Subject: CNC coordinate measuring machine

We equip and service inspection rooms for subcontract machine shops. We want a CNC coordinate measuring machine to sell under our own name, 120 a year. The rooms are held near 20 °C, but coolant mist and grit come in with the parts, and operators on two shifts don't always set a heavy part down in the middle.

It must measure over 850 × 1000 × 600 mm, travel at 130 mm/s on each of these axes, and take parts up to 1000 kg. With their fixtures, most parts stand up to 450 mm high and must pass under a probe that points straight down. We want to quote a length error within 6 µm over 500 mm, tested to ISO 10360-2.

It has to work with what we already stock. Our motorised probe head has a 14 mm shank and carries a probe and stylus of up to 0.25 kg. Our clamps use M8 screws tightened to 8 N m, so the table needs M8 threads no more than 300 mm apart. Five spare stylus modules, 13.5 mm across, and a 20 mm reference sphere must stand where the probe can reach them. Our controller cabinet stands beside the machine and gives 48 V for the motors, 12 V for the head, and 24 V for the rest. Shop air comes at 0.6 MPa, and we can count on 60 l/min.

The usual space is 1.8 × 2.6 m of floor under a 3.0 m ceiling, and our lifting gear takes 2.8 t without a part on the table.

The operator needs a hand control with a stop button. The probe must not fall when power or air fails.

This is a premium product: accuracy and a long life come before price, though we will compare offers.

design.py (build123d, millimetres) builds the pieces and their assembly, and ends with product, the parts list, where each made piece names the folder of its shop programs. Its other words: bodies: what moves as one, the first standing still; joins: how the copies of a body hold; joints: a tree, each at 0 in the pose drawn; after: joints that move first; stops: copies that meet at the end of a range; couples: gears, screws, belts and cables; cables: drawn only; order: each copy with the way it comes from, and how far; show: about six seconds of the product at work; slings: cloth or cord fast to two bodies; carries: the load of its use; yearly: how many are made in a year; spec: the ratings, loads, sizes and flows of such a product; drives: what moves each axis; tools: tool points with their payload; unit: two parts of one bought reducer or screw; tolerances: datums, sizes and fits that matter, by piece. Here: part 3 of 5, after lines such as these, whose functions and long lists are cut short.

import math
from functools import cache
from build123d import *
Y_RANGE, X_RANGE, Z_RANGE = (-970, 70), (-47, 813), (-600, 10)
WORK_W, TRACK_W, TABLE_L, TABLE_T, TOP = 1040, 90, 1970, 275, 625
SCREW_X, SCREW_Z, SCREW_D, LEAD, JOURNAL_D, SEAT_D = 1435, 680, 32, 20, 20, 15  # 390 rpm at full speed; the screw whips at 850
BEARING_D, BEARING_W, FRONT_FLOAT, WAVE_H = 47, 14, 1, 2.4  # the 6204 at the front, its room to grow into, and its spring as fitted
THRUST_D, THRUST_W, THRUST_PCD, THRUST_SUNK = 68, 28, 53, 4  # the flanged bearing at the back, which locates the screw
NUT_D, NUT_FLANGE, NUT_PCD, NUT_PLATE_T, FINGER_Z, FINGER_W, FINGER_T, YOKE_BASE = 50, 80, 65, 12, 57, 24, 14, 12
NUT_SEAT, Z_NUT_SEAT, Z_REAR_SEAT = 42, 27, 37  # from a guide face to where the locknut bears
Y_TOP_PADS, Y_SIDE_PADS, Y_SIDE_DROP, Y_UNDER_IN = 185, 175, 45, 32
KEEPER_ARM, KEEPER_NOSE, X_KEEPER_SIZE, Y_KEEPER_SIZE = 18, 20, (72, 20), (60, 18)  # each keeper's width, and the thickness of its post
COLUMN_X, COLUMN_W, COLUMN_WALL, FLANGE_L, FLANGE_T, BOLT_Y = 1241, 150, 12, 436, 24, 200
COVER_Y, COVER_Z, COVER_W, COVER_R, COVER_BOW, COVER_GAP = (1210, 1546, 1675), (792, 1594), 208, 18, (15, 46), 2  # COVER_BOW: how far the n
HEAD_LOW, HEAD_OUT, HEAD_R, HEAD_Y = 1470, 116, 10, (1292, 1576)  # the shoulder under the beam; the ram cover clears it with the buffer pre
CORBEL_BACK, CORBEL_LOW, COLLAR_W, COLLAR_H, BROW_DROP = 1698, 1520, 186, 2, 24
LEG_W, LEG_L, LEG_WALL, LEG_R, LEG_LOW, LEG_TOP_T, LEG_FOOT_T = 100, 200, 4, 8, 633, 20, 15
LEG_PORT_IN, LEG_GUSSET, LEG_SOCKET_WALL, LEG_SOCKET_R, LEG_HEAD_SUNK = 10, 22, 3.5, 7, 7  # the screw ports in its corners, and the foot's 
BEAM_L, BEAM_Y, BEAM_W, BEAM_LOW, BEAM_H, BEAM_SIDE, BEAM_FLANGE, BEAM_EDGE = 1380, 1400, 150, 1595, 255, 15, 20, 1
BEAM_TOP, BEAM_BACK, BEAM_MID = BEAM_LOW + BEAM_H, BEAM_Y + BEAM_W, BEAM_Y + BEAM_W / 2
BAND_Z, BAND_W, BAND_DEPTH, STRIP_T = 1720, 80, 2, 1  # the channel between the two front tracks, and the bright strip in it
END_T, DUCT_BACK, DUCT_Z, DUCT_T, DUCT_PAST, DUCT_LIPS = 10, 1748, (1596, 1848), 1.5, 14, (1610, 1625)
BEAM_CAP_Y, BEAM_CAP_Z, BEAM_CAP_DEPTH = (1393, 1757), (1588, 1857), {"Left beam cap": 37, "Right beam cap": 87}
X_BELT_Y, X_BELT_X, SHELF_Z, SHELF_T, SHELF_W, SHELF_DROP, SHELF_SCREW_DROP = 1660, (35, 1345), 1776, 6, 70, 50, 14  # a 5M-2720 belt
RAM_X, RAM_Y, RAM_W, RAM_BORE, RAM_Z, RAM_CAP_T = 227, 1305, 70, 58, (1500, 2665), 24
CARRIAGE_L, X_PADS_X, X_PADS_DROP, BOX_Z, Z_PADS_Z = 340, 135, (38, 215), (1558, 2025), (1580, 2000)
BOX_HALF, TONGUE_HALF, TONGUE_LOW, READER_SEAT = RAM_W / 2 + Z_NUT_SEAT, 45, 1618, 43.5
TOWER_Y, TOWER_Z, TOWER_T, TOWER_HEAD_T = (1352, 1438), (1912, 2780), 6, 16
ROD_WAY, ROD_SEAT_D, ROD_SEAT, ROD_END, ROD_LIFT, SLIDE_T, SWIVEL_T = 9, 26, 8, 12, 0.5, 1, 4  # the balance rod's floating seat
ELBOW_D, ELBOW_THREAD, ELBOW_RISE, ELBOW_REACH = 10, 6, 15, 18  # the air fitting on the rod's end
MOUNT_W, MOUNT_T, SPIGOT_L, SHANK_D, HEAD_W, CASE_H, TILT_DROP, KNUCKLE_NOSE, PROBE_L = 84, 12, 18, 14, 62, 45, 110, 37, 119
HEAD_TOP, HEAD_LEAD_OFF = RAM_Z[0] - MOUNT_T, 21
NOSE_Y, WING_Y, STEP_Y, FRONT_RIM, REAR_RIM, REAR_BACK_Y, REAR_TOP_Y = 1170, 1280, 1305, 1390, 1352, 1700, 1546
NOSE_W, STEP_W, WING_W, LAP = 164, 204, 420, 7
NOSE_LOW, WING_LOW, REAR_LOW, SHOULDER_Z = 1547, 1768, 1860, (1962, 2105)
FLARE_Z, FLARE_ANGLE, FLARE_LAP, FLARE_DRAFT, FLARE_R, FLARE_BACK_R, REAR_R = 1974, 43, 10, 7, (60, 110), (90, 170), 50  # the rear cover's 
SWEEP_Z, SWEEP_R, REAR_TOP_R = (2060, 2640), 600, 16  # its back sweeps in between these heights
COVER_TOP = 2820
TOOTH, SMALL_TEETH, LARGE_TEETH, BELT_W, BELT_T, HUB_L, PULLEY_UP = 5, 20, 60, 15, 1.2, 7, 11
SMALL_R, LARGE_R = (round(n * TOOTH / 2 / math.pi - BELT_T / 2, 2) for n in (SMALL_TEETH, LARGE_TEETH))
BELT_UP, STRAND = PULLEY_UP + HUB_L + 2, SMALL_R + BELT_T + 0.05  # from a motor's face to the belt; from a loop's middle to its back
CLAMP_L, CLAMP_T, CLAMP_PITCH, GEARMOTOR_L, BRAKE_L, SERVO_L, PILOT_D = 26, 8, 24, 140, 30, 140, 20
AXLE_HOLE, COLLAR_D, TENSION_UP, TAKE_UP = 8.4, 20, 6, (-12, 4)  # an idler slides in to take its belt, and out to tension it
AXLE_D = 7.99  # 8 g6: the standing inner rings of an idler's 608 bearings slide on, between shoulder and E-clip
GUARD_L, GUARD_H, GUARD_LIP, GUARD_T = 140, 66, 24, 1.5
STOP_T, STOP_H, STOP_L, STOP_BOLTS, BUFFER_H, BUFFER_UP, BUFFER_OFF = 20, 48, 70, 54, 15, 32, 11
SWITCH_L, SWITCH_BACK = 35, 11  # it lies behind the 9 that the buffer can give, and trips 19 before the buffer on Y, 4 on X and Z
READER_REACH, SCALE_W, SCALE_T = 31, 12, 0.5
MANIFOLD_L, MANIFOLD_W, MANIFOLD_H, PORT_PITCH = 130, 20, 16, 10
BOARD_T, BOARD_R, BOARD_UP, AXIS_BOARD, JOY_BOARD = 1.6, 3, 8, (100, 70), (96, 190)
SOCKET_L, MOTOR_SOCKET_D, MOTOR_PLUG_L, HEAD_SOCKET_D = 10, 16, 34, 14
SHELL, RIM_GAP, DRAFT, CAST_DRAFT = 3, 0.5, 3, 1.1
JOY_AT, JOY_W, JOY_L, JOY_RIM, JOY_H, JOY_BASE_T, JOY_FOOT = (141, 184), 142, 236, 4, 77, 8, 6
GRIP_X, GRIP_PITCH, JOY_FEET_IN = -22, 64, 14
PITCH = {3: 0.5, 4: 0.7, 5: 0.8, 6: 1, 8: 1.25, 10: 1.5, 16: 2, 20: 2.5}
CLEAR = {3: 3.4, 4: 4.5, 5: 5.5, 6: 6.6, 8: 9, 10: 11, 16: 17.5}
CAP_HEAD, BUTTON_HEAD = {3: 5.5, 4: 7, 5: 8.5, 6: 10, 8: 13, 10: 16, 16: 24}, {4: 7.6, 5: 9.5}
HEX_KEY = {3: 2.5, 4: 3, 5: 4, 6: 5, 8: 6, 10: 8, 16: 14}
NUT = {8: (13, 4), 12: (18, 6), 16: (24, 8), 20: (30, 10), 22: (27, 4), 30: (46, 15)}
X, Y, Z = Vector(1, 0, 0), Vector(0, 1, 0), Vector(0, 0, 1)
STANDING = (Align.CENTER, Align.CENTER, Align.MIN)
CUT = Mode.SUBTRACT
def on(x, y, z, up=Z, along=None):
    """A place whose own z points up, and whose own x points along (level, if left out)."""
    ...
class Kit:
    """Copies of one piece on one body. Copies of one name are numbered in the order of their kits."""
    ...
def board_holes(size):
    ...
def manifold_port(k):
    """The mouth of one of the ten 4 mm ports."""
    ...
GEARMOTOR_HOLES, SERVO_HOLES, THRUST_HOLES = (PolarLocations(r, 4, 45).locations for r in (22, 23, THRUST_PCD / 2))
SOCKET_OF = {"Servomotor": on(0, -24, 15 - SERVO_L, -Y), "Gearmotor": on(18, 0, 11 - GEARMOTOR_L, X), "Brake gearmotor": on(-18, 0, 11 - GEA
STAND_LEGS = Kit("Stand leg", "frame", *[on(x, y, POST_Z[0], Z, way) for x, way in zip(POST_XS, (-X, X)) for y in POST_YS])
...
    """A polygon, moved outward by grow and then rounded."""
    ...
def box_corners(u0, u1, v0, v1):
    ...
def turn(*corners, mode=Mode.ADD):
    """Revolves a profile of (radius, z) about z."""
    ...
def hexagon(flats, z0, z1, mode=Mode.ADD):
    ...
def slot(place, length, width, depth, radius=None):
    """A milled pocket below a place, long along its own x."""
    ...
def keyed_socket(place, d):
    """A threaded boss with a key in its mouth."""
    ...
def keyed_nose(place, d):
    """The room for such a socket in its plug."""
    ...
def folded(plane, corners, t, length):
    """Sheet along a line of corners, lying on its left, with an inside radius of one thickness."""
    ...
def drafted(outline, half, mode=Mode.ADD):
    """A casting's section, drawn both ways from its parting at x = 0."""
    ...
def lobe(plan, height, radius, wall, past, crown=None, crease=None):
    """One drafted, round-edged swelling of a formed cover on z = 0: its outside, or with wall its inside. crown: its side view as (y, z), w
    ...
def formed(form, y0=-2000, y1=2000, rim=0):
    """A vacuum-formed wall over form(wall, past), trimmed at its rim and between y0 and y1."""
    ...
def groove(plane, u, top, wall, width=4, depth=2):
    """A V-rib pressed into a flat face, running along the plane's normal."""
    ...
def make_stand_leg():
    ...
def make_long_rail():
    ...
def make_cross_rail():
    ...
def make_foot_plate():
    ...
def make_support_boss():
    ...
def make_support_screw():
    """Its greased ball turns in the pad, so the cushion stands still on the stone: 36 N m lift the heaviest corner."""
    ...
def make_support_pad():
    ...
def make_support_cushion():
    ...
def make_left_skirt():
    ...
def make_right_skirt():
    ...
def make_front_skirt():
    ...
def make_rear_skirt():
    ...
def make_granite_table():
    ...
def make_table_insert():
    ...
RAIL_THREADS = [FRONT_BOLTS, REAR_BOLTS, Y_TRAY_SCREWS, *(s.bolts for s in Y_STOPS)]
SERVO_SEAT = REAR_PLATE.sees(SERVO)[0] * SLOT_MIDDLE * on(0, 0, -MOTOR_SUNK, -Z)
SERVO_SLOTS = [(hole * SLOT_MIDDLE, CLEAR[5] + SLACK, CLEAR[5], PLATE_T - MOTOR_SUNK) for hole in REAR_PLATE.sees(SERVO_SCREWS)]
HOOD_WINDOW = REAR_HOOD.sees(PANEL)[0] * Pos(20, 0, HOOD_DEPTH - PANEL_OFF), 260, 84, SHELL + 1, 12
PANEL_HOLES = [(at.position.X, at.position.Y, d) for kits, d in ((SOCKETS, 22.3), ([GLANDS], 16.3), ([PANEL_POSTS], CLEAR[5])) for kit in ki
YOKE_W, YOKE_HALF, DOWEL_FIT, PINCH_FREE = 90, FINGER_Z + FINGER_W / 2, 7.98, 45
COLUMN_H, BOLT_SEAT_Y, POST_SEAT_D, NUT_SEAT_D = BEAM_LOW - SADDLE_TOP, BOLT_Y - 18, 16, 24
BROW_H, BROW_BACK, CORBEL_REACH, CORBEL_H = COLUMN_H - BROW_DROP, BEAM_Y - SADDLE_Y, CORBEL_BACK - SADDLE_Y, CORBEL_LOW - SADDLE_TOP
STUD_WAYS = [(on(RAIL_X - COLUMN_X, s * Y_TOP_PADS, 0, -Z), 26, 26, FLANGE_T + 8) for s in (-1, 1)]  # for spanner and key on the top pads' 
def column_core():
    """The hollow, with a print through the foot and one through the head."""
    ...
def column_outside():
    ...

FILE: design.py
def make_column():
    with BuildPart() as p:
        add(column_outside())
        add(column_core(), mode=CUT)
        slab(-100, 100, -300, CORBEL_REACH, 0, COLUMN_H, Mode.INTERSECT)
        for s in (-1, 1):  # seats of the bolts
            slab(-100, 100, s * BOLT_SEAT_Y, s * 300, FLANGE_T, FLANGE_T + 10, CUT)
        clear_for(COLUMN_BOLTS, COLUMN)
        for way in STUD_WAYS:
            slot(*way)
        sink(COLUMN.sees(COLUMN_DOWELS), 8, -FLANGE_T - 14, 0)
        sink(COLUMN.sees(BEAM_DOWELS), DOWEL_FIT, -14, 2)
        sink(COLUMN.sees(HEAD_BOLTS), 10, BEAM_FLANGE, BEAM_FLANGE + 30)
        for posts in (*COLUMN_SIDE_POSTS, COLUMN_REAR_POSTS):
            sink(COLUMN.sees(posts), POST_SEAT_D, -8, 0)
            sink(COLUMN.sees(posts), 5, 0, COLUMN_WALL + 2)
        sink(COLUMN.sees(HEAD_COVER_SCREWS), 5, SHELL, SHELL + COLUMN_WALL + 2)
    return p.part


COVER_H, REAR_COVER_H, HEAD_COVER_H = COVER_Z[1] - COVER_Z[0], HEAD_LOW - COVER_Z[0], COVER_Z[1] - HEAD_LOW
CORBEL_KNEE, CORBEL_DEEP = CORBEL_LOW - HEAD_LOW - 12, CORBEL_BACK + SHELL - COVER_Y[1] - 1


def collar(top, reach, wall, past):
    """A neck that rises out of a cover's closed top; trimmed off, it hugs the column."""
    return lobe(box_corners(-COLLAR_W / 2, COLLAR_W / 2, top - 80, top + 40), reach, HEAD_R, wall, past)


def column_front_form(wall, past):
    """A bowed nose that leans back toward its closed top, and a shoulder on the side of the table."""
    rim, top, lean = COVER_Y[1] - 1, COVER_H - COLLAR_H, math.tan(math.radians(DRAFT))
    deep = rim - COVER_Y[0]
    with BuildPart() as p:
        extrude(sketch(Plane.XY.offset(-past), *box_corners(-COVER_W / 2, COVER_W / 2, -40, top), grow=past * lean - wall * math.hypot(1, lean)), deep + past + 10, taper=DRAFT)
        with BuildSketch(Plane.YZ):
            with BuildLine():
                bow = ThreePointArc((-60, deep - wall), (COVER_H / 2, deep - COVER_BOW[0] - wall), (COVER_H + 60, deep - COVER_BOW[1] - wall))
                Polyline(bow @ 1, (COVER_H + 60, -past), (-60, -past), bow @ 0)
            make_face()
        extrude(amount=COVER_W, both=True, mode=Mode.INTERSECT)
        fillet(p.edges().filter_by(lambda e: e.center().Z > 1), COVER_R - wall)
        add(lobe(box_corners(-HEAD_OUT, -COVER_W / 4, HEAD_LOW - COVER_Z[0] + COLLAR_H, top), rim - HEAD_Y[0], HEAD_R, wall, past))
        add(collar(top, rim - BEAM_Y + SHELL + COVER_GAP, wall, past))
    return p.part


def make_column_front_cover():
    with BuildPart() as p:
        formed(column_front_form, 0, COVER_H)
        for posts in COLUMN_SIDE_POSTS:
            clear_for(posts.screws, COLUMN_FRONT)
    return p.part


def column_rear_form(wall, past):
    top = REAR_COVER_H - COVER_GAP - COLLAR_H
    with BuildPart() as p:
        add(lobe(box_corners(-COVER_W / 2, COVER_W / 2, -40, top), COVER_Y[2] - COVER_Y[1] - 1, 14, wall, past))
        add(collar(top, CORBEL_DEEP - CORBEL_KNEE, wall, past))
    return p.part


def make_column_rear_cover():
    with BuildPart() as p:
        formed(column_rear_form, 0, REAR_COVER_H - COVER_GAP)
        clear_for(COLUMN_REAR_POSTS.screws, COLUMN_REAR)
    return p.part


def column_head_form(wall, past):
    """The shoulder's back, and a hood that lies on the corbel."""
    crown = [(-90, -50), (HEAD_COVER_H + 90, -50), (HEAD_COVER_H + 90, CORBEL_DEEP), (CORBEL_KNEE, CORBEL_DEEP), (-90, CORBEL_DEEP - CORBEL_KNEE - 90)]
    with BuildPart() as p:
        add(lobe(box_corners(-COVER_W / 2, HEAD_OUT, COLLAR_H, HEAD_COVER_H - COLLAR_H), HEAD_Y[1] - COVER_Y[1] - 1, HEAD_R, wall, past))
        add(lobe(box_corners(-COLLAR_W / 2, COLLAR_W / 2, -40, HEAD_COVER_H + 40), CORBEL_DEEP, HEAD_R, wall, past, crown))
    return p.part


def make_column_head_cover():
    with BuildPart() as p:
        formed(column_head_form, 0, HEAD_COVER_H)
        clear_for(HEAD_COVER_SCREWS, COLUMN_HEAD)
    return p.part


LEG_WINDOW = on(0, LEG_L / 2, 65, Y), 60, 44, LEG_WALL + 1, 12  # for the spanner on the pad's locknut
LEG_SLOT_W, LEG_SLOT_DEEP, LEG_SLOT_Z, DISC_D = 16, 10, 32, 80  # in the outer face beside the pad, as a disc cutter leaves it
LEG_SLOT = on(LEG_SLOT_DEEP - (LEG_W + DISC_D) / 2, -LEG_SLOT_W / 2, LEG_SLOT_Z, Y)
LEG_TOP_WAY, LEG_FOOT_WAY = (0, BEAM_MID - BEAM_Y - LEG_L / 2, 14), (0, LEG_TUBE_Y, 18)  # x, y and size of the holes for the pad's tube
LEG_H, LEG_SEAT_D, PORT_D = BEAM_LOW - LEG_TOP_T - LEG_LOW, 11, 6 - PITCH[6]
LEG_SOCKET = on(0, 0, 0, -Z, Y), LEG_L - 2 * LEG_SOCKET_WALL, LEG_W - 2 * LEG_SOCKET_WALL, TOP + NUT_SEAT - LEG_LOW, LEG_SOCKET_R
LEG_FOOT_PLAN = LEG_SOCKET[2] - 0.4, LEG_SOCKET[1] - 0.4, LEG_SOCKET_R


def leg_section():
    """A rectangular tube with a gusset and a screw port in each corner."""
    with BuildSketch() as hollow:
        Rectangle(LEG_W - 2 * LEG_WALL, LEG_L - 2 * LEG_WALL)
        chamfer(hollow.vertices(), LEG_GUSSET)
        fillet(hollow.vertices(), LEG_R)
    with BuildSketch() as s:
        RectangleRounded(LEG_W, LEG_L, LEG_R)
        add(hollow.sketch, mode=CUT)
        with Locations(*LEG_PORTS):
            Circle(PORT_D / 2, mode=CUT)
    return s.sketch


def make_leg_tube():
    """An aluminium extrusion, so that it grows with heat as the column does. Its top and foot are screwed on: no weld leaves stress in it."""
    with BuildPart() as p:
        extrude(leg_section(), LEG_H)
        slot(*LEG_SOCKET)
        slot(*LEG_WINDOW)
        rod(DISC_D, 0, LEG_SLOT_W, [LEG_SLOT], CUT)
        for screws in (LEG_TOP_SCREWS, LEG_FOOT_SCREWS):
            tap_for(screws, LEG)
    return p.part


def make_leg_top():
    with BuildPart() as p:
        with BuildSketch():
            RectangleRounded(LEG_W, LEG_L, LEG_R)
            with Locations(LEG_TOP_WAY[:2]):
                Circle(LEG_TOP_WAY[2] / 2, mode=CUT)
        extrude(amount=LEG_TOP_T)
        tap_for(LEG_BOLTS, LEG_TOP)
        clear_for(LEG_TOP_SCREWS, LEG_TOP, LEG_SEAT_D)
    return p.part


def make_leg_foot():
    with BuildPart() as p:
        with BuildSketch():
            RectangleRounded(*LEG_FOOT_PLAN)
            with Locations(LEG_FOOT_WAY[:2]):
                Circle(LEG_FOOT_WAY[2] / 2, mode=CUT)
        extrude(amount=LEG_FOOT_T)
        stud_holes([LEG_PAD], LEG_FOOT)
        clear_for(LEG_FOOT_SCREWS, LEG_FOOT)
    return p.part


def beam_section(stock=0):
    """The extrusion's outline, with chamfered corners and a bevelled channel, and its hollow, as (y, z) from the lower front edge."""
    low, high = (BAND_Z - BEAM_LOW + s * BAND_W / 2 for s in (-1, 1))
    band = [(-stock, high + BAND_DEPTH + stock), (BAND_DEPTH, high), (BAND_DEPTH, low), (-stock, low - BAND_DEPTH - stock)]
    front, back, under, top, e = -stock, BEAM_W + stock, -stock, BEAM_H + stock, BEAM_EDGE + 2 * stock
    outline = [(front, under + e), (front + e, under), (back - e, under), (back, under + e), (back, top - e), (back - e, top), (front + e, top), (front, top - e)]
    y0, y1, z0, z1, c = BEAM_SIDE, BEAM_W - BEAM_SIDE, BEAM_FLANGE, BEAM_H - BEAM_FLANGE, 4
    hollow = [(y0 + c, z0), (y1 - c, z0), (y1, z0 + c), (y1, z1 - c), (y1 - c, z1), (y0 + c, z1), (y0, z1 - c), (y0, z0 + c)]
    return [*outline, *band], hollow


BEAM_TUBE_WAYS, BOLT_WAY = [on(x, BEAM_W / 2, 0, -Z) for x in (LEG_W / 2, COLUMN_X)], 18
END_CORNERS = box_corners(3, DUCT_BACK - DUCT_T - BEAM_Y, DUCT_Z[0] + DUCT_T - BEAM_LOW, DUCT_Z[1] - DUCT_T - BEAM_LOW)
END_WAYS = [(y - BEAM_Y, z - BEAM_LOW, d) for (y, z), d in ((BEAM_WAY, 20), (DUCT_WAY, 24), (SWITCH_WAY, 20))]
END_R, END_SPACERS = 5, [END_PLATES.places[1].inverse() * s for s in X_BOARD.spacers.places]


def make_beam():
    """Its four faces guide the carriage: ground, hard anodised, and lapped within the coat."""
    outline, hollow = beam_section()
    with BuildPart() as p:
        extrude(sketch(Plane.YZ, *outline), BEAM_L, dir=X)
        extrude(sketch(Plane.YZ, *hollow), BEAM_L, dir=X, mode=CUT)
        for bolts in (LEG_BOLTS, HEAD_BOLTS):  # put in through holes in the top, beside the pads' track
            clear_for(bolts, BEAM, BOLT_WAY, BEAM_H)
        sink(BEAM.sees(BEAM_DOWELS), 8, -14 - BEAM_FLANGE, 0)
        sink(BEAM_TUBE_WAYS, LEG_TOP_WAY[2], 0, BEAM_FLANGE)  # the leg pad's tube
        for screws in (END_SCREWS, *(s.bolts for s in X_STOPS)):
            tap_for(screws, BEAM)
    return p.part


STRIP_SIZE = BEAM_L - 2, BAND_W - 2


def make_beam_strip():
    with BuildPart() as p:
        Box(*STRIP_SIZE, STRIP_T, align=STANDING)
    return p.part


def make_beam_end_plate():
    """One plate serves both ends."""
    with BuildPart() as p:
        extrude(sketch(Plane.XY, *END_CORNERS, radius=END_R), END_T)
        for x, y, d in END_WAYS:
            rod(d, 0, END_T, [Pos(x, y)], CUT)
        for screws in (END_SCREWS, SHELF_SCREWS, X_TRAY_SCREWS, X_DRIVE.tension):
            clear_for(screws, END_PLATES)
        sink(END_PLATES.sees(LEFT_POSTS), 5, 0, END_T)
        sink(END_SPACERS, 3, 0, END_T)
        sink(END_PLATES.sees(GUARD_SCREWS), 4, GUARD_T, GUARD_T + END_T)
        tap_for(DUCT_SCREWS, END_PLATES)
    return p.part


SHELF_SECTION = (0, 0), (0, -SHELF_DROP), (SHELF_T, -SHELF_DROP), (SHELF_T, -SHELF_T), (SHELF_W, -SHELF_T), (SHELF_W, 0)


def shelf(piece):
    """A length of unequal angle."""
    extrude(sketch(Plane.XZ, *SHELF_SECTION), SHELF_W / 2, both=True)
    tap_for(SHELF_SCREWS, piece)


def motor_seat(piece, drive):
    sink(piece.sees(drive.case), PILOT_D, -SHELF_T, 0)
    clear_for(drive.screws, piece)


def axle_slot(piece, drive):
    """The tension screw draws the idler's axle along this, and the axle's nut clamps it."""
    return piece.sees(drive.axle)[0] * Pos(sum(TAKE_UP) / 2, 0), AXLE_HOLE + TAKE_UP[1] - TAKE_UP[0], AXLE_HOLE, SHELF_T


def make_idler_shelf():
    with BuildPart() as p:
        shelf(IDLER_SHELF)
        slot(*axle_slot(IDLER_SHELF, X_DRIVE))
    return p.part


def make_motor_shelf():
    with BuildPart() as p:
        shelf(MOTOR_SHELF)
        motor_seat(MOTOR_SHELF, X_DRIVE)
    return p.part


GUARD_FOLD = Plane.XY, [(0, GUARD_LIP), (0, 0), (GUARD_L, 0)], GUARD_T, GUARD_H


def make_belt_guard():
    """Keeps a finger in the drive cover's slot away from where the belt runs onto its wheel."""
    with BuildPart() as p:
        folded(*GUARD_FOLD)
        clear_for(GUARD_SCREWS, GUARDS)
    return p.part


DUCT_H, DUCT_NOTCH = DUCT_Z[1] - DUCT_Z[0], (80, 75, 10)  # the notch for the cables from the column: width, depth, corners
DUCT_FOLD = Plane.YZ, [(DUCT_LIPS[0] - DUCT_BACK, 0), (0, 0), (0, DUCT_H), (DUCT_LIPS[1] - DUCT_BACK, DUCT_H)], DUCT_T, BEAM_L + 2 * DUCT_PAST


def make_drive_cover():
    wide, deep, radius = DUCT_NOTCH
    with BuildPart() as p:
        folded(*DUCT_FOLD)
        slot(Pos(COLUMN_X + DUCT_PAST, DUCT_LIPS[0] - DUCT_BACK, DUCT_T), wide, 2 * deep, DUCT_T, radius)
        clear_for(DUCT_SCREWS, DUCT)
    return p.part


def beam_cap_form(name, wall, past):
    """A tray with a crease where the beam ends and the drive cover begins."""
    w, h = (b - a for a, b in (BEAM_CAP_Y, BEAM_CAP_Z))
    with BuildPart() as p:
        add(lobe(box_corners(-w / 2, w / 2, -h / 2, h / 2), BEAM_CAP_DEPTH[name], 10, wall, past))
        groove(Plane.XZ, BEAM_BACK - sum(BEAM_CAP_Y) / 2, BEAM_CAP_DEPTH[name], wall)
    return p.part


def beam_cap(piece, posts):
    with BuildPart() as p:
        formed(lambda wall, past: beam_cap_form(piece.name, wall, past))
        clear_for(posts.screws, piece)
    return p.part


def make_left_beam_cap():
    return beam_cap(LEFT_CAP, LEFT_POSTS)


def make_right_beam_cap():
    return beam_cap(RIGHT_CAP, RIGHT_POSTS)


# ---------------------------------------------------------------- belt drives
TENSION_HOLE = on(COLLAR_D / 2, 0, TENSION_UP, X)


def make_idler_axle():
    seat = BELT_UP - 2 - SHELF_T
    clip = seat + BELT_W + 4
    with BuildPart() as p:
        turn((0, -13), (3, -13), (4, -12), (4, -3), (3.1, -3), (3.1, 0), (COLLAR_D / 2, 0), (COLLAR_D / 2, seat - 1), (5.5, seat - 1), (5.5, seat), (AXLE_D / 2, seat), (AXLE_D / 2, clip), (3, clip), (3, clip + 0.8), (3.95, clip + 0.8), (3.95, clip + 2.5), (3.45, clip + 3), (0, clip + 3))
        sink([TENSION_HOLE], 5, 0, COLLAR_D)  # M5
    return p.part


def make_belt_arm():
    with BuildPart() as p:
        Box(60, CLAMP_PITCH + 12, ARM_L, align=STANDING)
        clear_for(ARM_BOLTS, BELT_ARM, ARM_SEAT_D)
        tap_for(X_CLAMP_SCREWS, BELT_ARM)
    return p.part


CLAMP_GROOVE, ARM_SEAT_D = (BELT_W + 0.5, BELT_T - 0.1), 11
TOOTH_W, TOOTH_DEEP, CLAMP_TEETH = 3, BELT_T + 2.1, [k * TOOTH for k in range(-2, 3)]


def make_belt_clamp():
    """Takes five of the belt's teeth, and squeezes its back by 0.1."""
    with BuildPart() as p:
        Box(CLAMP_L, CLAMP_PITCH + 10, CLAMP_T, align=STANDING)
        slab(-CLAMP_L, CLAMP_L, -CLAMP_GROOVE[0] / 2, CLAMP_GROOVE[0] / 2, 0, CLAMP_GROOVE[1], CUT)
        with BuildSketch(Plane.XZ):
            with Locations(*[(x, 0) for x in CLAMP_TEETH]):
                SlotOverall(2 * TOOTH_DEEP, TOOTH_W, rotation=90)
        extrude(amount=CLAMP_PITCH, both=True, mode=CUT)
        clear_for(X_CLAMP_SCREWS, X_CLAMP)
    return p.part


# ---------------------------------------------------------------- carriage
BOX_LOW, BOX_HIGH, RAM_AHEAD = BOX_Z[0] - BEAM_TOP, BOX_Z[1] - BEAM_TOP, RAM_Y - BEAM_Y
WALL_GAP, BOX_ROOM, SIDE_SEATS = 21, 51.5, (1750 - BEAM_TOP, TOWER_Z[0] - 2 - BEAM_TOP)  # the box's sides are machined below and above SIDE_SEATS


@cache
def carriage_outside():
    """A wide hood over the beam, the ram's box in front of it and a tongue behind."""
    front, back, low = -WALL_GAP, BEAM_W + WALL_GAP, -X_PADS_DROP[0] - 35
    with BuildPart() as p:
        drafted(sketch(Plane.YZ, (-46, low), (front, low), (front, WALL_GAP), (back, WALL_GAP), (back, low), (back + 27, low), (back + 27, 48), (-46, 48), radius=5), CARRIAGE_L / 2)
        drafted(sketch(Plane.YZ, *box_corners(RAM_AHEAD - BOX_HALF - 4, front + 0.5, BOX_LOW, BOX_HIGH + 4), radius=4), BOX_HALF + 2.5)
        drafted(sketch(Plane.YZ, *box_corners(back - 0.5, back + 26, TONGUE_LOW - BEAM_TOP - 4, low + 20), radius=3), TONGUE_HALF)
    return p.part


@cache
def carriage_core():
    with BuildPart() as p:
        drafted(sketch(Plane.YZ, *box_corners(RAM_AHEAD - BOX_ROOM, RAM_AHEAD + BOX_ROOM, BOX_LOW - 60, BOX_HIGH + 64)), BOX_ROOM)
        fillet(p.edges().filter_by(Axis.Z).filter_by(lambda e: abs(e.center().X) > 1), 5)
    return p.part


REAR_SEAT, REAR_SEAT_ZS = RAM_AHEAD + RAM_W / 2 + Z_REAR_SEAT, (Z_PADS_Z[0] - BEAM_TOP + 16, Z_PADS_Z[1] - BEAM_TOP - 16)
DECK_WINDOW = Pos(0, BEAM_W - 30, NUT_SEAT), MANIFOLD_L, 32, NUT_SEAT - WALL_GAP + 3, 12  # ways for the pads' tubes
BOX_WINDOW = CARRIAGE.sees(Z_MANIFOLD)[0] * on(31, 0, 0, Z, Y), MANIFOLD_L, 30, 13, 12
READER_ZS, TOWER_DOWEL_FIT = [X_READER.at.position.Z - BEAM_TOP + s * 22 for s in (-1, 1)], 5.99


def make_carriage():
    with BuildPart() as p:
        add(carriage_outside())
        add(carriage_core(), mode=CUT)
        slab(-200, 200, RAM_AHEAD - BOX_HALF, BEAM_W + NUT_SEAT, -400, BOX_HIGH, Mode.INTERSECT)
        slab(-200, 200, 0, 300, NUT_SEAT, 100, CUT)  # deck
        slab(-60, 60, BEAM_W, 300, -400, TONGUE_LOW - BEAM_TOP, CUT)  # keeper's seat
        slab(READER_SEAT, 60, BEAM_W, 300, *READER_ZS, CUT)  # read head's seat
        for z0, z1 in ((-400, REAR_SEAT_ZS[0]), (REAR_SEAT_ZS[1], 400)):  # seats of the rear locknuts
            slab(-100, 100, REAR_SEAT, 0, z0, z1, CUT)
        for s in (-1, 1):
            for z0, z1 in ((-400, SIDE_SEATS[0]), (SIDE_SEATS[1], 400)):
                slab(s * BOX_HALF, s * 100, -200, 0, z0, z1, CUT)
        slot(*DECK_WINDOW)
        slot(*BOX_WINDOW)
        for pad in X_FRONT:  # spot faces; the middle one is reached through the box's front
            sink(CARRIAGE.sees(pad.nut), NUT_SEAT_D, -(2 * BOX_HALF if pad is X_FRONT[1] else 6), 0)
        sink(CARRIAGE.sees(WING_POSTS), POST_SEAT_D, -6, 0)
        rod(TOWER_DOWEL_FIT, 0, 18, CARRIAGE.sees(TOWER_DOWELS), CUT)
        stud_holes(X_TOP + X_FRONT + X_BACK + Z_LOW + Z_HIGH, CARRIAGE)
        for screws in (KEEPER_BOLTS, ARM_BOLTS, TOWER_BOLTS, X_BRACKET_SCREWS, X_CABLES_SCREWS, X_MANIFOLD_SCREWS, Z_MANIFOLD_SCREWS, X_READER_SCREWS, Z_READER_SCREWS, WING_POSTS, BACK_POSTS):
            tap_for(screws, CARRIAGE)
    return p.part


X_KEEPER = KEEPER, KEEPER_BOLTS, X_UNDER, *X_KEEPER_SIZE, CARRIAGE_BACK - BEAM_MID + KEEPER_NOSE
Y_KEEPER = Y_KEEPERS, Y_KEEPER_BOLTS, Y_UNDER[0], *Y_KEEPER_SIZE, NUT_SEAT + Y_UNDER_IN + KEEPER_NOSE


def keeper(piece, bolts, pad, width, post, reach):
    """Reaches under a guide with a sprung pad."""
    with BuildPart() as p:
        slab(-width / 2, width / 2, -reach, 0, 0, KEEPER_ARM)
        slab(-width / 2, width / 2, -post, 0, 0, bolts.grip)
        clear_for(bolts, piece)
        stud_holes([pad], piece)
    return p.part


def make_keeper():
    return keeper(*X_KEEPER)


def make_saddle_keeper():
    return keeper(*Y_KEEPER)


TOWER_DEEP = TOWER_Y[1] - TOWER_Y[0]
TOWER_SECTION = [(s * x, y) for s in (1, -1) for x, y in ((BOX_HALF, -TOWER_T), (BOX_HALF, -TOWER_DEEP), (BOX_HALF + TOWER_T, -TOWER_DEEP), (BOX_HALF + TOWER_T, 0))[::s]]
DRIVER_WAYS = [on(BOX_HALF + TOWER_T, at.position.Y, at.position.Z, X) for screws in (Z_STOPS[0].bolts, Z_STOPS[1].bolts, Z_CLAMP_SCREWS, TOWER_CLIP_SCREW) for at in TOWER.sees(screws)]
PAD_WAY = on(0, 0, Z_PADS_Z[1] - TOWER_Z[0], Y), 26, 26, TOWER_T  # to set the upper rear pad
NOSE_SEAT, HEAD_BACK, HEAD_CHAMFER = NOSE_POST.at.position.Y - RAM_Y, TOWER_Y[1] - TOWER_T - RAM_Y, 40
TOWER_HEAD_CORNERS = [(s * x, y) for s in (1, -1) for x, y in ((BOX_HALF - HEAD_CHAMFER, NOSE_SEAT), (BOX_HALF, NOSE_SEAT + HEAD_CHAMFER), (BOX_HALF, HEAD_BACK))[::s]]

def make_tower():
    """An extruded channel, open to the front."""
    with BuildPart() as p:
        extrude(sketch(Plane.XY, *TOWER_SECTION), TOWER_Z[1] - TOWER_Z[0], dir=Z)
        for screws in (TOWER_BOLTS, TOWER_HEAD_BOLTS):
            clear_for(screws, TOWER)
        for screws in (Z_BOARD.spacers, REGULATOR_SCREWS, TOP_POST, TOWER_CLIP_SCREW, *(s.bolts for s in Z_STOPS)):
            tap_for(screws, TOWER)
        sink(DRIVER_WAYS, WEB_WAY_D, 0, TOWER_T)
        rod(6, 0, TOWER_T, TOWER.sees(TOWER_DOWELS), CUT)
        motor_seat(TOWER, Z_DRIVE)
        slot(*axle_slot(TOWER, Z_DRIVE))
        sink(TOWER.sees(BUSHES), WEB_WAY_D, 0, TOWER_T)
        slot(*PAD_WAY)
    return p.part


def make_tower_head():
    with BuildPart() as p:
        extrude(sketch(Plane.XY, *TOWER_HEAD_CORNERS), TOWER_HEAD_T)
        rod(ROD_WAY, 0, TOWER_HEAD_T, mode=CUT)
        rod(ROD_SEAT_D, TOWER_HEAD_T - ROD_SEAT, TOWER_HEAD_T, mode=CUT)
        clear_for(Z_DRIVE.tension, TOWER_HEAD)
        for screws in (TOWER_HEAD_BOLTS, NOSE_POST):
            tap_for(screws, TOWER_HEAD)
    return p.part


def wing_plan(base, low, grow):
    half, (edge, neck) = WING_W / 2 + grow, (z - base + grow for z in SHOULDER_Z)
    inner = half - 150
    neck += (77 - inner + grow) * (neck - edge) / (WING_W / 2 - 77)
    return [(-half, low - base), (half, low - base), (half, edge), (inner, neck), (-inner, neck), (-half, edge)]


def ram_front_form(wall, past):
    """The nose over the ram, a step on each side of it, and the shoulders over the upper front pads."""
    high, deep = COVER_TOP - NOSE_LOW, FRONT_RIM - NOSE_Y
    crown = [(high + 50, -50), (high + 50, deep), (32, deep), (-32, deep - 150), (-90, deep - 150), (-90, -50)]
    with BuildPart() as p:
        add(lobe(box_corners(-NOSE_W / 2, NOSE_W / 2, -34, high), deep, 18, wall, past, crown))
        add(lobe(box_corners(-STEP_W / 2, STEP_W / 2, SHOULDER_Z[0] - NOSE_LOW, high - 2), FRONT_RIM - STEP_Y, 10, wall, past))
        add(lobe(wing_plan(NOSE_LOW, WING_LOW, 0), FRONT_RIM - WING_Y, 16, wall, past))
    return p.part


def make_ram_front_cover():
    with BuildPart() as p:
        formed(ram_front_form, 0)
        for posts in (WING_POSTS, NOSE_POST):
            clear_for(posts.screws, RAM_FRONT)
    return p.part


REAR_H, REAR_DEEP = COVER_TOP + LAP - REAR_LOW, REAR_BACK_Y - REAR_RIM


def flare_outline(z, radii, wall):
    """The rear cover seen from behind, at a depth z from its rim: a neck that flares out to the width of the carriage."""
    slope, draft, flare_draft = (math.radians(a) for a in (FLARE_ANGLE, DRAFT, FLARE_DRAFT))
    inset = z * math.tan(flare_draft) + wall / math.cos(flare_draft)
    neck, half = STEP_W / 2 + LAP - z * math.tan(draft) - wall / math.cos(draft), WING_W / 2 + FLARE_LAP - inset
    edge = FLARE_Z - REAR_LOW - wall * math.tan(slope / 2)
    side = [(half, -100), (half, edge), (neck, edge + (half - neck) / math.tan(slope)), (neck, REAR_H + 100)]
    with BuildSketch(Plane.XY.offset(z)) as s:
        Polygon(*side, *[(-x, y) for x, y in side[::-1]], align=None)
        for (_, y), radius in zip(side[1:3], (radii[0] - wall, radii[1] + wall)):
            fillet(s.vertices().filter_by(lambda v: abs(v.Y - y) < 0.01), radius)
    return s.sketch


def ram_rear_form(wall, past):
    """One skin that laps over the front cover, flares out over the carriage, and sweeps in above the Z motor."""
    lean, top_deep = math.tan(math.radians(DRAFT)), REAR_TOP_Y - REAR_RIM
    knee, throat = (z - REAR_LOW for z in SWEEP_Z)
    with BuildPart() as p:
        loft([flare_outline(-past, FLARE_R, wall), flare_outline(REAR_DEEP + 10, FLARE_BACK_R, wall)], ruled=True)
        with BuildSketch(Plane.YZ) as back:
            Polygon((-200, -50), (REAR_H + 200, -50), (REAR_H + 200, top_deep), (throat, top_deep), (knee, REAR_DEEP), (-200, REAR_DEEP), align=None)
            fillet(back.vertices().filter_by(lambda v: 0 < v.X < REAR_H), SWEEP_R)
            offset(amount=-wall)
        extrude(amount=WING_W, both=True, mode=Mode.INTERSECT)
        fillet(p.edges().filter_by(lambda e: min(v.Z for v in e.vertices()) > 1 and -99 < e.center().Y < REAR_H + 99 and e.bounding_box().size.Y > 1), REAR_R - wall)
        ends = [(-40 + wall - 50 * lean, -50), (REAR_H - wall + 50 * lean, -50), (REAR_H - wall - 400 * lean, 400), (-40 + wall + 400 * lean, 400)]
        extrude(sketch(Plane.YZ, *ends), WING_W, both=True, mode=Mode.INTERSECT)
        bottom, *_, top = p.faces().sort_by(Axis.Y)
        fillet([e for e in (*bottom.edges(), *top.edges()) if e.center().Z > 1], REAR_TOP_R - wall)
    return p.part


def make_ram_rear_cover():
    with BuildPart() as p:
        formed(ram_rear_form, 0)
        for posts in (BACK_POSTS, TOP_POST):
            clear_for(posts.screws, RAM_REAR)
    return p.part


# ---------------------------------------------------------------- ram
def make_ram():
    """Its four faces are ground, hard anodised and lapped like the beam's."""
    with BuildPart() as p:
        with BuildSketch():
            Rectangle(RAM_W, RAM_W)
            Circle(RAM_BORE / 2, mode=CUT)
        extrude(amount=RAM_Z[1] - RAM_Z[0])
        for screws in (MOUNT_SCREWS, RAM_CAP_SCREWS):
            tap_for(screws, RAM)
    return p.part


CAP_ARM, CAP_ROOT_R = (Z_CLAMP.at.position.X - RAM_X, RAM_W / 2 + 7), 10
CAP_CORNERS = [(-CAP_LEFT, -RAM_W / 2), (RAM_W / 2, -RAM_W / 2), (RAM_W / 2, CAP_ARM[1]), CAP_ARM, (CAP_ARM[0], HEAD_BACK - 3), (-CAP_LEFT, HEAD_BACK - 3)]
CYLINDER_NOSE, HEAD_LEAD_D, MOUNT_R, MOUNT_SEAT_D, GRUB_WAY = 22, 9, 6, 9.5, (on(MOUNT_W / 2, 0, -MOUNT_T / 2, X), 22)
# open slots, so that the head's lead is laid in with its plug on
CAP_SLOT = on(-HEAD_LEAD_OFF - 12, 0, RAM_CAP_T), 24 + HEAD_LEAD_D, HEAD_LEAD_D, RAM_CAP_T
MOUNT_SLOT = on(0, HEAD_LEAD_OFF + 12, SPIGOT_L, Z, Y), 24 + HEAD_LEAD_D, HEAD_LEAD_D, SPIGOT_L + MOUNT_T


def make_ram_cap():
    """Carries the balance cylinder; its arm takes the belt and meets both buffers."""
    with BuildPart() as p:
        extrude(sketch(Plane.XY, *CAP_CORNERS), RAM_CAP_T)
        fillet(p.edges().filter_by(Axis.Z).sort_by_distance(CAP_ARM)[0], CAP_ROOT_R)
        rod(CYLINDER_NOSE, 0, RAM_CAP_T, mode=CUT)  # M22 x 1.5, the nose of an ISO 6432 cylinder
        slot(*CAP_SLOT)
        clear_for(RAM_CAP_SCREWS, RAM_CAP)
        for screws in (Z_CLAMP_SCREWS, CAP_CLIP_SCREW):
            tap_for(screws, RAM_CAP)
    return p.part


def make_head_mount():
    r = RAM_BORE / 2 - 0.15
    with BuildPart() as p:
        extrude(sketch(Plane.XY, *box_corners(-MOUNT_W / 2, MOUNT_W / 2, -MOUNT_W / 2, MOUNT_W / 2), radius=MOUNT_R), MOUNT_T, dir=-Z)
        turn((0, 0), (r, 0), (r, SPIGOT_L - 1), (r - 1, SPIGOT_L), (0, SPIGOT_L))
        rod(SHANK_D, -MOUNT_T, SPIGOT_L, mode=CUT)
        slot(*MOUNT_SLOT)
        clear_for(MOUNT_SCREWS, MOUNT, MOUNT_SEAT_D)
        side, free = GRUB_WAY
        sink([side], CLEAR[5], 0, free)
        sink([side], 5, free, MOUNT_W / 2)
    return p.part


def make_head_case():
    half = HEAD_W / 2
    with BuildPart() as p:
        extrude(sketch(Plane.XY, *box_corners(-half, half, -half, half), radius=10), 22, dir=-Z)
        turn((0, -22), (half, -22), (half, 2 - CASE_H), (half - 2, -CASE_H), (0, -CASE_H))
        rod(SHANK_D - 0.03, 0, MOUNT_T + SPIGOT_L)
        slab(SHANK_D / 2 - 1, half, -half, half, 0.5, MOUNT_T, CUT)
        keyed_socket(SOCKET_OF["Head case"], HEAD_SOCKET_D)
    return p.part


HEAD_BOOT = [(-HEAD_W / 2 - 2, -14), (-58, -14), (-82, -72), (-50, -72)]  # as (x, z) from the head's top


def make_head_plug():
    """The plug with its screw ring, and the boot that turns the lead back under it."""
    with BuildPart() as p:
        with BuildLine(Plane.XZ) as elbow:
            FilletPolyline(*HEAD_BOOT, radius=10)
        with BuildSketch(Plane.YZ.offset(HEAD_BOOT[0][0])):
            with Locations((0, HEAD_BOOT[0][1])):
                Circle(9)
        sweep(path=elbow.line)
        keyed_nose(SOCKET_OF["Head case"], HEAD_SOCKET_D)
    return p.part


def make_head_swivel():
    r, top = HEAD_W / 2 - 1, TILT_DROP - CASE_H - 0.1
    with BuildPart() as p:
        turn((0, top), (r - 1, top), (r, top - 1), (r, 38), (r - 3, 30), (r, 0), (0, 0))
        Sphere(r)
        slab(-11, 11, -r - 1, r + 1, -r - 1, 30, CUT)
    return p.part


def make_head_knuckle():
    with BuildPart() as p:
        rod(54, -10.9, 10.9, [on(0, 0, 0, X)])
        turn((0, 0), (10.5, 0), (10.5, 4 - KNUCKLE_NOSE), (7, -KNUCKLE_NOSE), (0, -KNUCKLE_NOSE))
        rod(8, -KNUCKLE_NOSE, 8 - KNUCKLE_NOSE, mode=CUT)  # M8 probe mount
    return p.part


def make_touch_probe():
    """Sensor 13.5 across, stylus module, and an M2 stylus with a 4 mm ruby."""
    with BuildPart() as p:
        turn((0, 5), (4, 5), (4, 0), (6.75, 0), (6.75, -30), (6, -30.5), (6.75, -31), (6.75, -43), (2, -48), (2, -78), (1.5, -80), (1, 3 - PROBE_L), (0, 3 - PROBE_L))
        with Locations((0, 0, 2 - PROBE_L)):
            Sphere(2)
    return p.part


# ---------------------------------------------------------------- joystick box and boards
JOY_HOLES = (STICKS, 22.3), (STOP_BUTTON, 22.3), (KEYS, 12.2), (LEAD_GLAND, 12.2)


def joystick_case_form(wall, past):
    return lobe(box_corners(-JOY_W / 2, JOY_W / 2, -JOY_L / 2, JOY_L / 2), JOY_H - JOY_RIM, 7, wall, past)


def make_joystick_case():
    with BuildPart() as p:
        formed(joystick_case_form)
        for screws in (JOY_POSTS.screws, GRIP_SCREWS):
            clear_for(screws, JOY_CASE)
        for kit, d in JOY_HOLES:
            sink(JOY_CASE.sees(kit), d, -1, SHELL + 1)
    return p.part


JOY_BASE_PLAN = JOY_W - 2 * SHELL - 2, JOY_L - 2 * SHELL - 2, 4


def make_joystick_base():
    """Steel, so that the box stays put under the sticks."""
    with BuildPart() as p:
        with BuildSketch():
            RectangleRounded(*JOY_BASE_PLAN)
        extrude(amount=JOY_BASE_T)
        for screws in (JOY_POSTS, JOY_PCB.spacers):
            tap_for(screws, JOY_BASE)
    return p.part


def board(size):
    with BuildPart() as p:
        with BuildSketch():
            RectangleRounded(*size, BOARD_R)
            with Locations(*board_holes(size)):
                Circle(3.2 / 2, mode=CUT)
        extrude(amount=BOARD_T)
    return p.part


def make_axis_board():
    return board(AXIS_BOARD)


def make_joystick_board():
    return board(JOY_BOARD)


# ---------------------------------------------------------------- bought units
def make_levelling_foot():
    with BuildPart() as p:
        turn((0, 0), (40, 0), (40, 5), (16, 12), (10, 12), (10, 70), (0, 70))
    return p.part


def make_air_unit():
    """From the inlet: shut-off valve, two filters, regulator with gauge, solenoid valve with pressure switch."""
    with BuildPart() as p:
        slab(-110, 110, -20, 72, 0, 3)
        rod(22, -150, 150, [on(0, 0, 30, X)])
        for x in (-100, -50, 0, 50, 100):
            slab(x - 21, x + 21, -21, 21, 3, 51)
        rod(26, 21, 46, [on(100, 0, 30, Y)])
        rod(36, 21, 105, [on(x, 0, 30, -Y) for x in (0, 50)])
        rod(8, 105, 118, [on(x, 0, 30, -Y) for x in (0, 50)])
        rod(32, 21, 70, [on(-50, 0, 30, -Y)])
        rod(42, 51, 72, [Pos(-50, 0)])
        slab(-116, -84, 21, 50, 14, 46)
        clear_for(AIR_SCREWS, AIR_UNIT)
    return p.part


REAR_SHOULDER = THRUST_INNER.at.position.Y
REAR_THREAD = REAR_SHOULDER + THRUST_W, REAR_SHOULDER + THRUST_W + 12


def make_ball_screw():
    r, j, front, shoulder, rear, end = SCREW_D / 2, JOURNAL_D / 2, FRONT_FLOAT, FRONT_FLOAT + BEARING_W, REAR_SHOULDER, TABLE_L + 40
    with BuildPart() as p:
        turn((0, front - 12), (j, front - 12), (j, shoulder), (13.5, shoulder), (13.5, shoulder + 2), (r, shoulder + 4), (r, rear - 4), (13.5, rear - 2), (13.5, rear), (j, rear), (j, REAR_THREAD[1]), (SEAT_D / 2, REAR_THREAD[1]), (SEAT_D / 2, end), (0, end))
        slab(-r, r, SEAT_D / 2 - 1, r, TABLE_L + 14, end, CUT)
    return p.part


def make_thrust_bearing_outer():
    seal, rim, r = 31 / 2 + 0.05, 19, THRUST_D / 2
    with BuildPart() as p:
        turn((seal, 0.3), (rim, 0.3), (rim, 0), (r, 0), (r, THRUST_W), (rim, THRUST_W), (rim, THRUST_W - 0.3), (seal, THRUST_W - 0.3))
        clear_for(THRUST_BOLTS, THRUST_OUTER)
    return p.part


def make_spring_plunger():
    """From its ball's tip, which is drawn pressed half in."""
    with BuildPart() as p:
        turn((0, 1), (2.4, 1), (3, 1.6), (3, 16), (0, 16))
        with Locations((0, 0, 1.75)):
            Sphere(1.75)
        hexagon(3, 13, 16, CUT)
    return p.part


def make_wave_spring():
    with BuildPart() as p:
        turn(*box_corners(19.5, BEARING_D / 2 - 0.1, 0, WAVE_H))
    return p.part


def make_bearing_locknut():
    flats, high = NUT[JOURNAL_D]
    with BuildPart() as p:
        add(make_nut(JOURNAL_D))
        sink([on(0, flats / 2, high / 2, Y)], 2, 0, 2)  # the socket of its locking screw
    return p.part


def make_ball_nut():
    with BuildPart() as p:
        rod(NUT_FLANGE, 0, 15)
        slab(-31, 31, -NUT_FLANGE, NUT_FLANGE, 0, 15, Mode.INTERSECT)
        rod(NUT_D, -75, 0)
        rod(SCREW_D + 0.1, -75, 15, mode=CUT)
        clear_for(NUT_SCREWS, BALL_NUT)
    return p.part


def motor_case(name, steps, holes, d):
    """steps: (diameter, length) from the flange back."""
    z = 0
    for across, long in steps:
        rod(across, z - long, z)
        z -= long
    rod(PILOT_D - 0.05, 0, 2)
    rod(12.1, -30, 2, mode=CUT)
    tap(holes, d, 0, 10)
    keyed_socket(SOCKET_OF[name], MOTOR_SOCKET_D)


def make_servomotor():
    with BuildPart() as p:
        motor_case("Servomotor", [(60, 16), (56, SERVO_L - 46), (48, 30)], SERVO_HOLES, 5)
    return p.part


def make_gearmotor(name, brake=0):
    """Gearhead, motor with its brake if it has one, and encoder."""
    with BuildPart() as p:
        motor_case(name, [(53, 45), (40, GEARMOTOR_L - 67 + brake), (36, 22)], GEARMOTOR_HOLES, 4)
    return p.part


def make_motor_plug():
    with BuildPart() as p:
        turn((0, 2), (10.5, 2), (10.5, 13), (8.5, 14), (8.5, MOTOR_PLUG_L - 6), (4.5, MOTOR_PLUG_L), (0, MOTOR_PLUG_L))
        keyed_nose(Pos(), MOTOR_SOCKET_D)
    return p.part


def make_motor_shaft(length):
    with BuildPart() as p:
        rod(12, -29.9, length)
        slab(-6, 6, 5, 6, 8, length, CUT)
    return p.part


def toothed_rim(teeth, r, low):
    """Between its two flanges."""
    top = low + BELT_W + 4
    with BuildSketch(Plane.XY.offset(low)) as s:
        Circle(r)
        with PolarLocations(r - 0.5, teeth):
            Circle(1.6, mode=CUT)
    extrude(s.sketch, top - low)
    for z in (low, top - 1):
        rod(2 * r + 5.4, z, z + 1)


def make_pulley(teeth, r, bore):
    """The hub has an M4 set screw."""
    with BuildPart() as p:
        toothed_rim(teeth, r, HUB_L)
        rod(bore + 12, 0, HUB_L)
        rod(bore, 0, HUB_L + BELT_W + 4, mode=CUT)
        rod(4, 0, bore, [on(0, 0, HUB_L / 2, Y)], CUT)
    return p.part


def make_idler():
    """Toothed like the motor's pulley, so that the belt's length is twice the centres and 100."""
    long = BELT_W + 4
    with BuildPart() as p:
        toothed_rim(SMALL_TEETH, SMALL_R, 0)
        turn((0, 0), (11.5, 0), (10.995, 0.5), (10.995, 7), (9.5, 7), (9.5, long - 7), (10.995, long - 7), (10.995, long - 0.5), (11.5, long), (0, long), mode=CUT)
    return p.part


def make_belt(r0, r1, span):
    """Round two wheels, the second at x = span; its teeth are left off."""
    lean = math.asin((r1 - r0) / span)
    with BuildPart() as p:
        for grow, mode in ((BELT_T, Mode.ADD), (0.01, CUT)):
            a, b = ([(x - (r + grow) * math.sin(lean), s * (r + grow) * math.cos(lean)) for s in (1, -1)] for x, r in ((0, r0), (span, r1)))
            with BuildSketch():
                with BuildLine():
                    ThreePointArc(a[0], (-r0 - grow, 0), a[1])
                    Line(a[1], b[1])
                    ThreePointArc(b[1], (span + r1 + grow, 0), b[0])
                    Line(b[0], a[0])
                make_face()
            extrude(amount=BELT_W, dir=Z, mode=mode)
    return p.part


def make_inner_ring(bore, across, wide):
    with BuildPart() as p:
        turn(*box_corners(bore / 2, across / 2, 0, wide))
    return p.part


def make_outer_ring(inner, across, wide):
    r, rim = inner / 2 + 0.05, across / 2 * 0.86
    with BuildPart() as p:
        turn((r, 0.3), (rim, 0.3), (rim, 0), (across / 2, 0), (across / 2, wide), (rim, wide), (rim, wide - 0.3), (r, wide - 0.3))
    return p.part


def make_scale(travel):
    with BuildPart() as p:
        Box(travel + 50, SCALE_W, SCALE_T, align=STANDING)
    return p.part


def make_read_head():
    with BuildPart() as p:
        slab(-6, READER_REACH - 1, -20, 20, 0, 12)
        clear_for(Y_READER_SCREWS, Y_READER, 7.6)
    return p.part


def make_buffer():
    with BuildPart() as p:
        turn((0, -8), (2.5, -8), (2.5, 0), (8, 0), (8, BUFFER_H - 2), (6, BUFFER_H), (0, BUFFER_H))
    return p.part


def make_limit_switch():
    with BuildPart() as p:
        turn((0, 0), (4, 0), (4, SWITCH_L - 5), (2.5, SWITCH_L), (0, SWITCH_L))
    return p.part


def make_manifold():
    with BuildPart() as p:
        Box(MANIFOLD_W, MANIFOLD_L, MANIFOLD_H, align=STANDING)
        ports, ends = [on(*manifold_port(k), X) for k in range(10)], [on(3, s * MANIFOLD_L / 2, MANIFOLD_H / 2, s * Y) for s in (-1, 1)]
        rod(8, -2, 0, ports)
        rod(13, 0, 2, ends)
        sink(ports, 4, 0, 9)
        sink(ends, 8, -2, MANIFOLD_L / 2)  # each end's fitting suits its tube of 8, 6 or 4; all are drawn as 8
        clear_for(Y_MANIFOLD_SCREWS, Y_MANIFOLD)
    return p.part


def make_blanking_plug(d):
    r = d / 2
    with BuildPart() as p:
        turn((0, -9), (r - 0.3, -9), (r, -8.5), (r, 2), (r + 1, 2), (r + 1, 8), (0, 8))
    return p.part


def make_balance_regulator():
    with BuildPart() as p:
        slab(-30, 30, -10, 10, 0, 4)
        slab(-17, 17, -20, 20, 0, 34)
        rod(24, 0, 26, [Pos(0, 0, 34)])
        clear_for(REGULATOR_SCREWS, REGULATOR)
    return p.part


STROKE = Z_RANGE[1] - Z_RANGE[0] + 40


def make_balance_barrel():
    with BuildPart() as p:
        turn((0, -STROKE - 35), (14, -STROKE - 35), (14, 0), (11, 0), (11, 22), (3.05, 22), (3.05, -10), (12.5, -10), (12.5, -STROKE - 30), (0, -STROKE - 30))
        rod(4, -STROKE - 35, -STROKE - 30, mode=CUT)  # vents the room under the piston
    return p.part


def make_balance_piston():
    """The air comes down the hollow rod."""
    low = RAM_Z[1] - TOWER_Z[1] - STROKE - 10
    with BuildPart() as p:
        turn((0, low), (12.45, low), (12.45, low + 20), (3, low + 20), (3, ROD_END), (1.2, ROD_END), (1.2, low + 25), (0, low + 25))
        rod(2, 0, 4, [on(0, 0, low + 27, X)], CUT)
    return p.part


def make_rod_elbow():
    """It seals on the rod's end, and its collet grips the 4 mm tube."""
    inlet = [on(0, 0, ELBOW_RISE, Y)]
    with BuildPart() as p:
        hexagon(ELBOW_D, 0, ELBOW_THREAD + 2)
        rod(ELBOW_D - 1, 0, ELBOW_RISE)
        rod(ELBOW_D, -ELBOW_D / 2, ELBOW_REACH, inlet)
        rod(6, 0, ELBOW_THREAD, mode=CUT)
        rod(2.4, 0, ELBOW_RISE, mode=CUT)
        rod(4, -2, ELBOW_REACH, inlet, CUT)
    return p.part


def make_slide_washer():
    with BuildPart() as p:
        turn(*box_corners(3.1, 10, 0, SLIDE_T))
    return p.part


def make_spherical_washer():
    """The washer and its conical seat are drawn as one."""
    with BuildPart() as p:
        turn((3.55, 0), (6, 0), (6, 2.8), (5.5, 2.8), (6, 3.3), (6, SWIVEL_T), (3.2, SWIVEL_T), (3.2, 1.7), (3.55, 1.7))
    return p.part


def make_panel_socket(name):
    with BuildPart() as p:
        turn((0, -24), (9, -24), (9, -12), (11, -12), (11, 0), (15, 0), (15, 3), (12, 3), (12, 14), (9.5, 14), (9.5, 4), (0, 4))
        with Locations(*[Rot(0, 0, angle) * Pos(0, 9, 4) for angle in SOCKET_KEYS[name]]):
            Box(2, 2, 10, align=STANDING)
    return p.part


def make_joystick_plug():
    with BuildPart() as p:
        turn((0, 4), (9.4, 4), (9.4, 14), (12, 14), (12, 4), (14.5, 4), (14.5, 20), (11, 22), (11, 44), (5, PLUG_L), (0, PLUG_L))
        slab(-1.1, 1.1, 7.9, 10, 4, 14, CUT)
    return p.part


def make_cable_gland(d, high):
    flats = d + 3
    neck, dome = 0.4 * flats, 0.56 * flats
    with BuildPart() as p:
        turn((0, -8), (d / 2, -8), (d / 2, 0), (neck, 0), (neck, 5.5), (dome, 5.5), (dome, high - 6), (neck, high), (0, high))
        hexagon(flats, 0, 3.5)
        rod(d / 2, -8, high, mode=CUT)
    return p.part


CONTROL_DROP = 30


def make_joystick():
    with BuildPart() as p:
        turn((0, -CONTROL_DROP), (10, -CONTROL_DROP), (10, -10), (11, -10), (11, 0), (18, 0), (18, 4), (13, 7), (14, 9), (8, 13), (4, 18), (4, 26), (6, 28), (7, 44), (5, 47), (0, 47))
    return p.part


def make_stop_button():
    with BuildPart() as p:
        turn((0, -CONTROL_DROP), (10, -CONTROL_DROP), (10, -10), (11, -10), (11, 0), (14, 0), (14, 6), (8, 8), (8, 18), (15, 18), (15, 24), (10, 29), (0, 30))
    return p.part


def make_key():
    with BuildPart() as p:
        turn((0, -CONTROL_DROP), (5, -CONTROL_DROP), (5, -12), (6, -12), (6, 0), (9, 0), (9, 3), (7, 3), (7, 6), (0, 6.5))
    return p.part


def make_carrying_grip():
    half = GRIP_PITCH / 2
    with BuildPart() as p:
        with BuildSketch(Plane.XZ):
            RectangleRounded(GRIP_PITCH + 14, 72, 18)
            RectangleRounded(GRIP_PITCH - 14, 48, 8, mode=CUT)
        extrude(amount=7, both=True)
        slab(-2 * half, 2 * half, -10, 10, -40, 0, CUT)
        tap_for(GRIP_SCREWS, GRIP)
    return p.part


def make_cable_bush():
    r = WEB_WAY_D / 2
    with BuildPart() as p:
        turn((3, -TOWER_T - 1.5), (r + 1, -TOWER_T - 1.5), (r + 1, -TOWER_T), (r, -TOWER_T), (r, 0), (r + 2, 0), (r + 2, 1.5), (3, 1.5))
    return p.part


# ---------------------------------------------------------------- standard parts
def make_cap_screw(d, length):
    r, head = d / 2, CAP_HEAD[d] / 2
    with BuildPart() as p:
        turn((0, -length), (r - 0.4, -length), (r, 0.4 - length), (r, 0), (head, 0), (head, 0.9 * d), (0.9 * head, d), (0, d))
        hexagon(HEX_KEY[d], 0.45 * d, d, CUT)
    return p.part


def make_button_screw(d, length):
    r, head, high = d / 2, BUTTON_HEAD[d] / 2, 0.55 * d
    with BuildPart() as p:
        turn((0, -length), (r - 0.4, -length), (r, 0.4 - length), (r, 0), (head, 0), (head, 0.15 * high), (0.85 * head, 0.5 * high), (0.42 * head, high), (0, high))
        hexagon(HEX_KEY[d - 1], 0.4 * high, high, CUT)
    return p.part


def make_set_screw(d, length):
    with BuildPart() as p:
        turn((0, -length), (d / 2 - 0.5, -length), (d / 2, 0.5 - length), (d / 2, 0), (0, 0))
        hexagon(d / 2, -2, 0, CUT)
    return p.part


def make_nut(d):
    flats, high = NUT[d]
    with BuildPart() as p:
        hexagon(flats, 0, high)
        turn((d / 2, 0), (flats / 2, 0), (0.6 * flats, high / 4), (0.6 * flats, 0.75 * high), (flats / 2, high), (d / 2, high), mode=Mode.INTERSECT)
    return p.part


def make_spacer(d, height, stud):
    """Hexagon spacer, a stud below and a thread above."""
    with BuildPart() as p:
        hexagon(d + 3, 0, height)
        rod(d, -stud, 0)
        rod(d, height - 2 * d, height, mode=CUT)
    return p.part


def make_clinch_nut():
    with BuildPart() as p:
        turn((2.5, -0.9), (3.2, -0.9), (3.2, 0), (4.35, 0), (4.35, 2), (2.5, 2))
    return p.part


def make_lock_nut():
    with BuildPart() as p:
        hexagon(10, 0, 5.2)
        turn((3, 0), (5, 0), (5.8, 0.6), (5.8, 4.6), (4.7, 5.2), (3, 5.2), mode=Mode.INTERSECT)
        turn((3, 5.2), (4.7, 5.2), (4, 7), (3, 7))
    return p.part


def make_dowel(d, length):
    r, c = d / 2, d / 10
    with BuildPart() as p:
        turn((0, 0), (r - c, 0), (r, c), (r, length - c), (r - c, length), (0, length))
    return p.part


def make_e_clip():
    with BuildPart() as p:
        turn(*box_corners(3, 6, 0, 0.7))
        slab(0, 7, -2.6, 2.6, 0, 0.7, CUT)
    return p.part


def make_rubber_foot():
    with BuildPart() as p:
        turn((0, -JOY_FOOT), (6.7, -JOY_FOOT), (8, 0), (0, 0))
    return p.part

def lay(name, piece):
    return [place * piece for kit in Kit.listed if kit.name == name for place in kit.places]


if __name__ == "__main__":
    assembly = Compound(children=[
        *lay("Stand leg", make_stand_leg()),  # Stand leg
        *lay("Long rail", make_long_rail()),  # Long rail
        *lay("Cross rail", make_cross_rail()),  # Cross rail
        *lay("Foot plate", make_foot_plate()),  # Foot plate
        *lay("Levelling foot", make_levelling_foot()),  # Levelling foot
        *lay("Nut M20", make_nut(20)),  # Nut M20
        *lay("Support boss", make_support_boss()),  # Support boss
        *lay("Nut M30x1.5", make_nut(30)),  # Nut M30x1.5
        *lay("Support screw", make_support_screw()),  # Support screw
        *lay("Support pad", make_support_pad()),  # Support pad
        *lay("Support cushion", make_support_cushion()),  # Support cushion
        *lay("Left skirt", make_left_skirt()),  # Left skirt
        *lay("Right skirt", make_right_skirt()),  # Right skirt
        *lay("Front skirt", make_front_skirt()),  # Front skirt
        *lay("Rear skirt", make_rear_skirt()),  # Rear skirt
        *lay("Button screw M5x8", make_button_screw(5, 8)),  # Button screw M5x8
        *lay("Clinch nut", make_clinch_nut()),  # Clinch nut
        *lay("Air unit", make_air_unit()),  # Air unit
        *lay("Cap screw M5x10", make_cap_screw(5, 10)),  # Cap screw M5x10
        *lay("Granite table", make_granite_table()),  # Granite table
        *lay("Table insert", make_table_insert()),  # Table insert
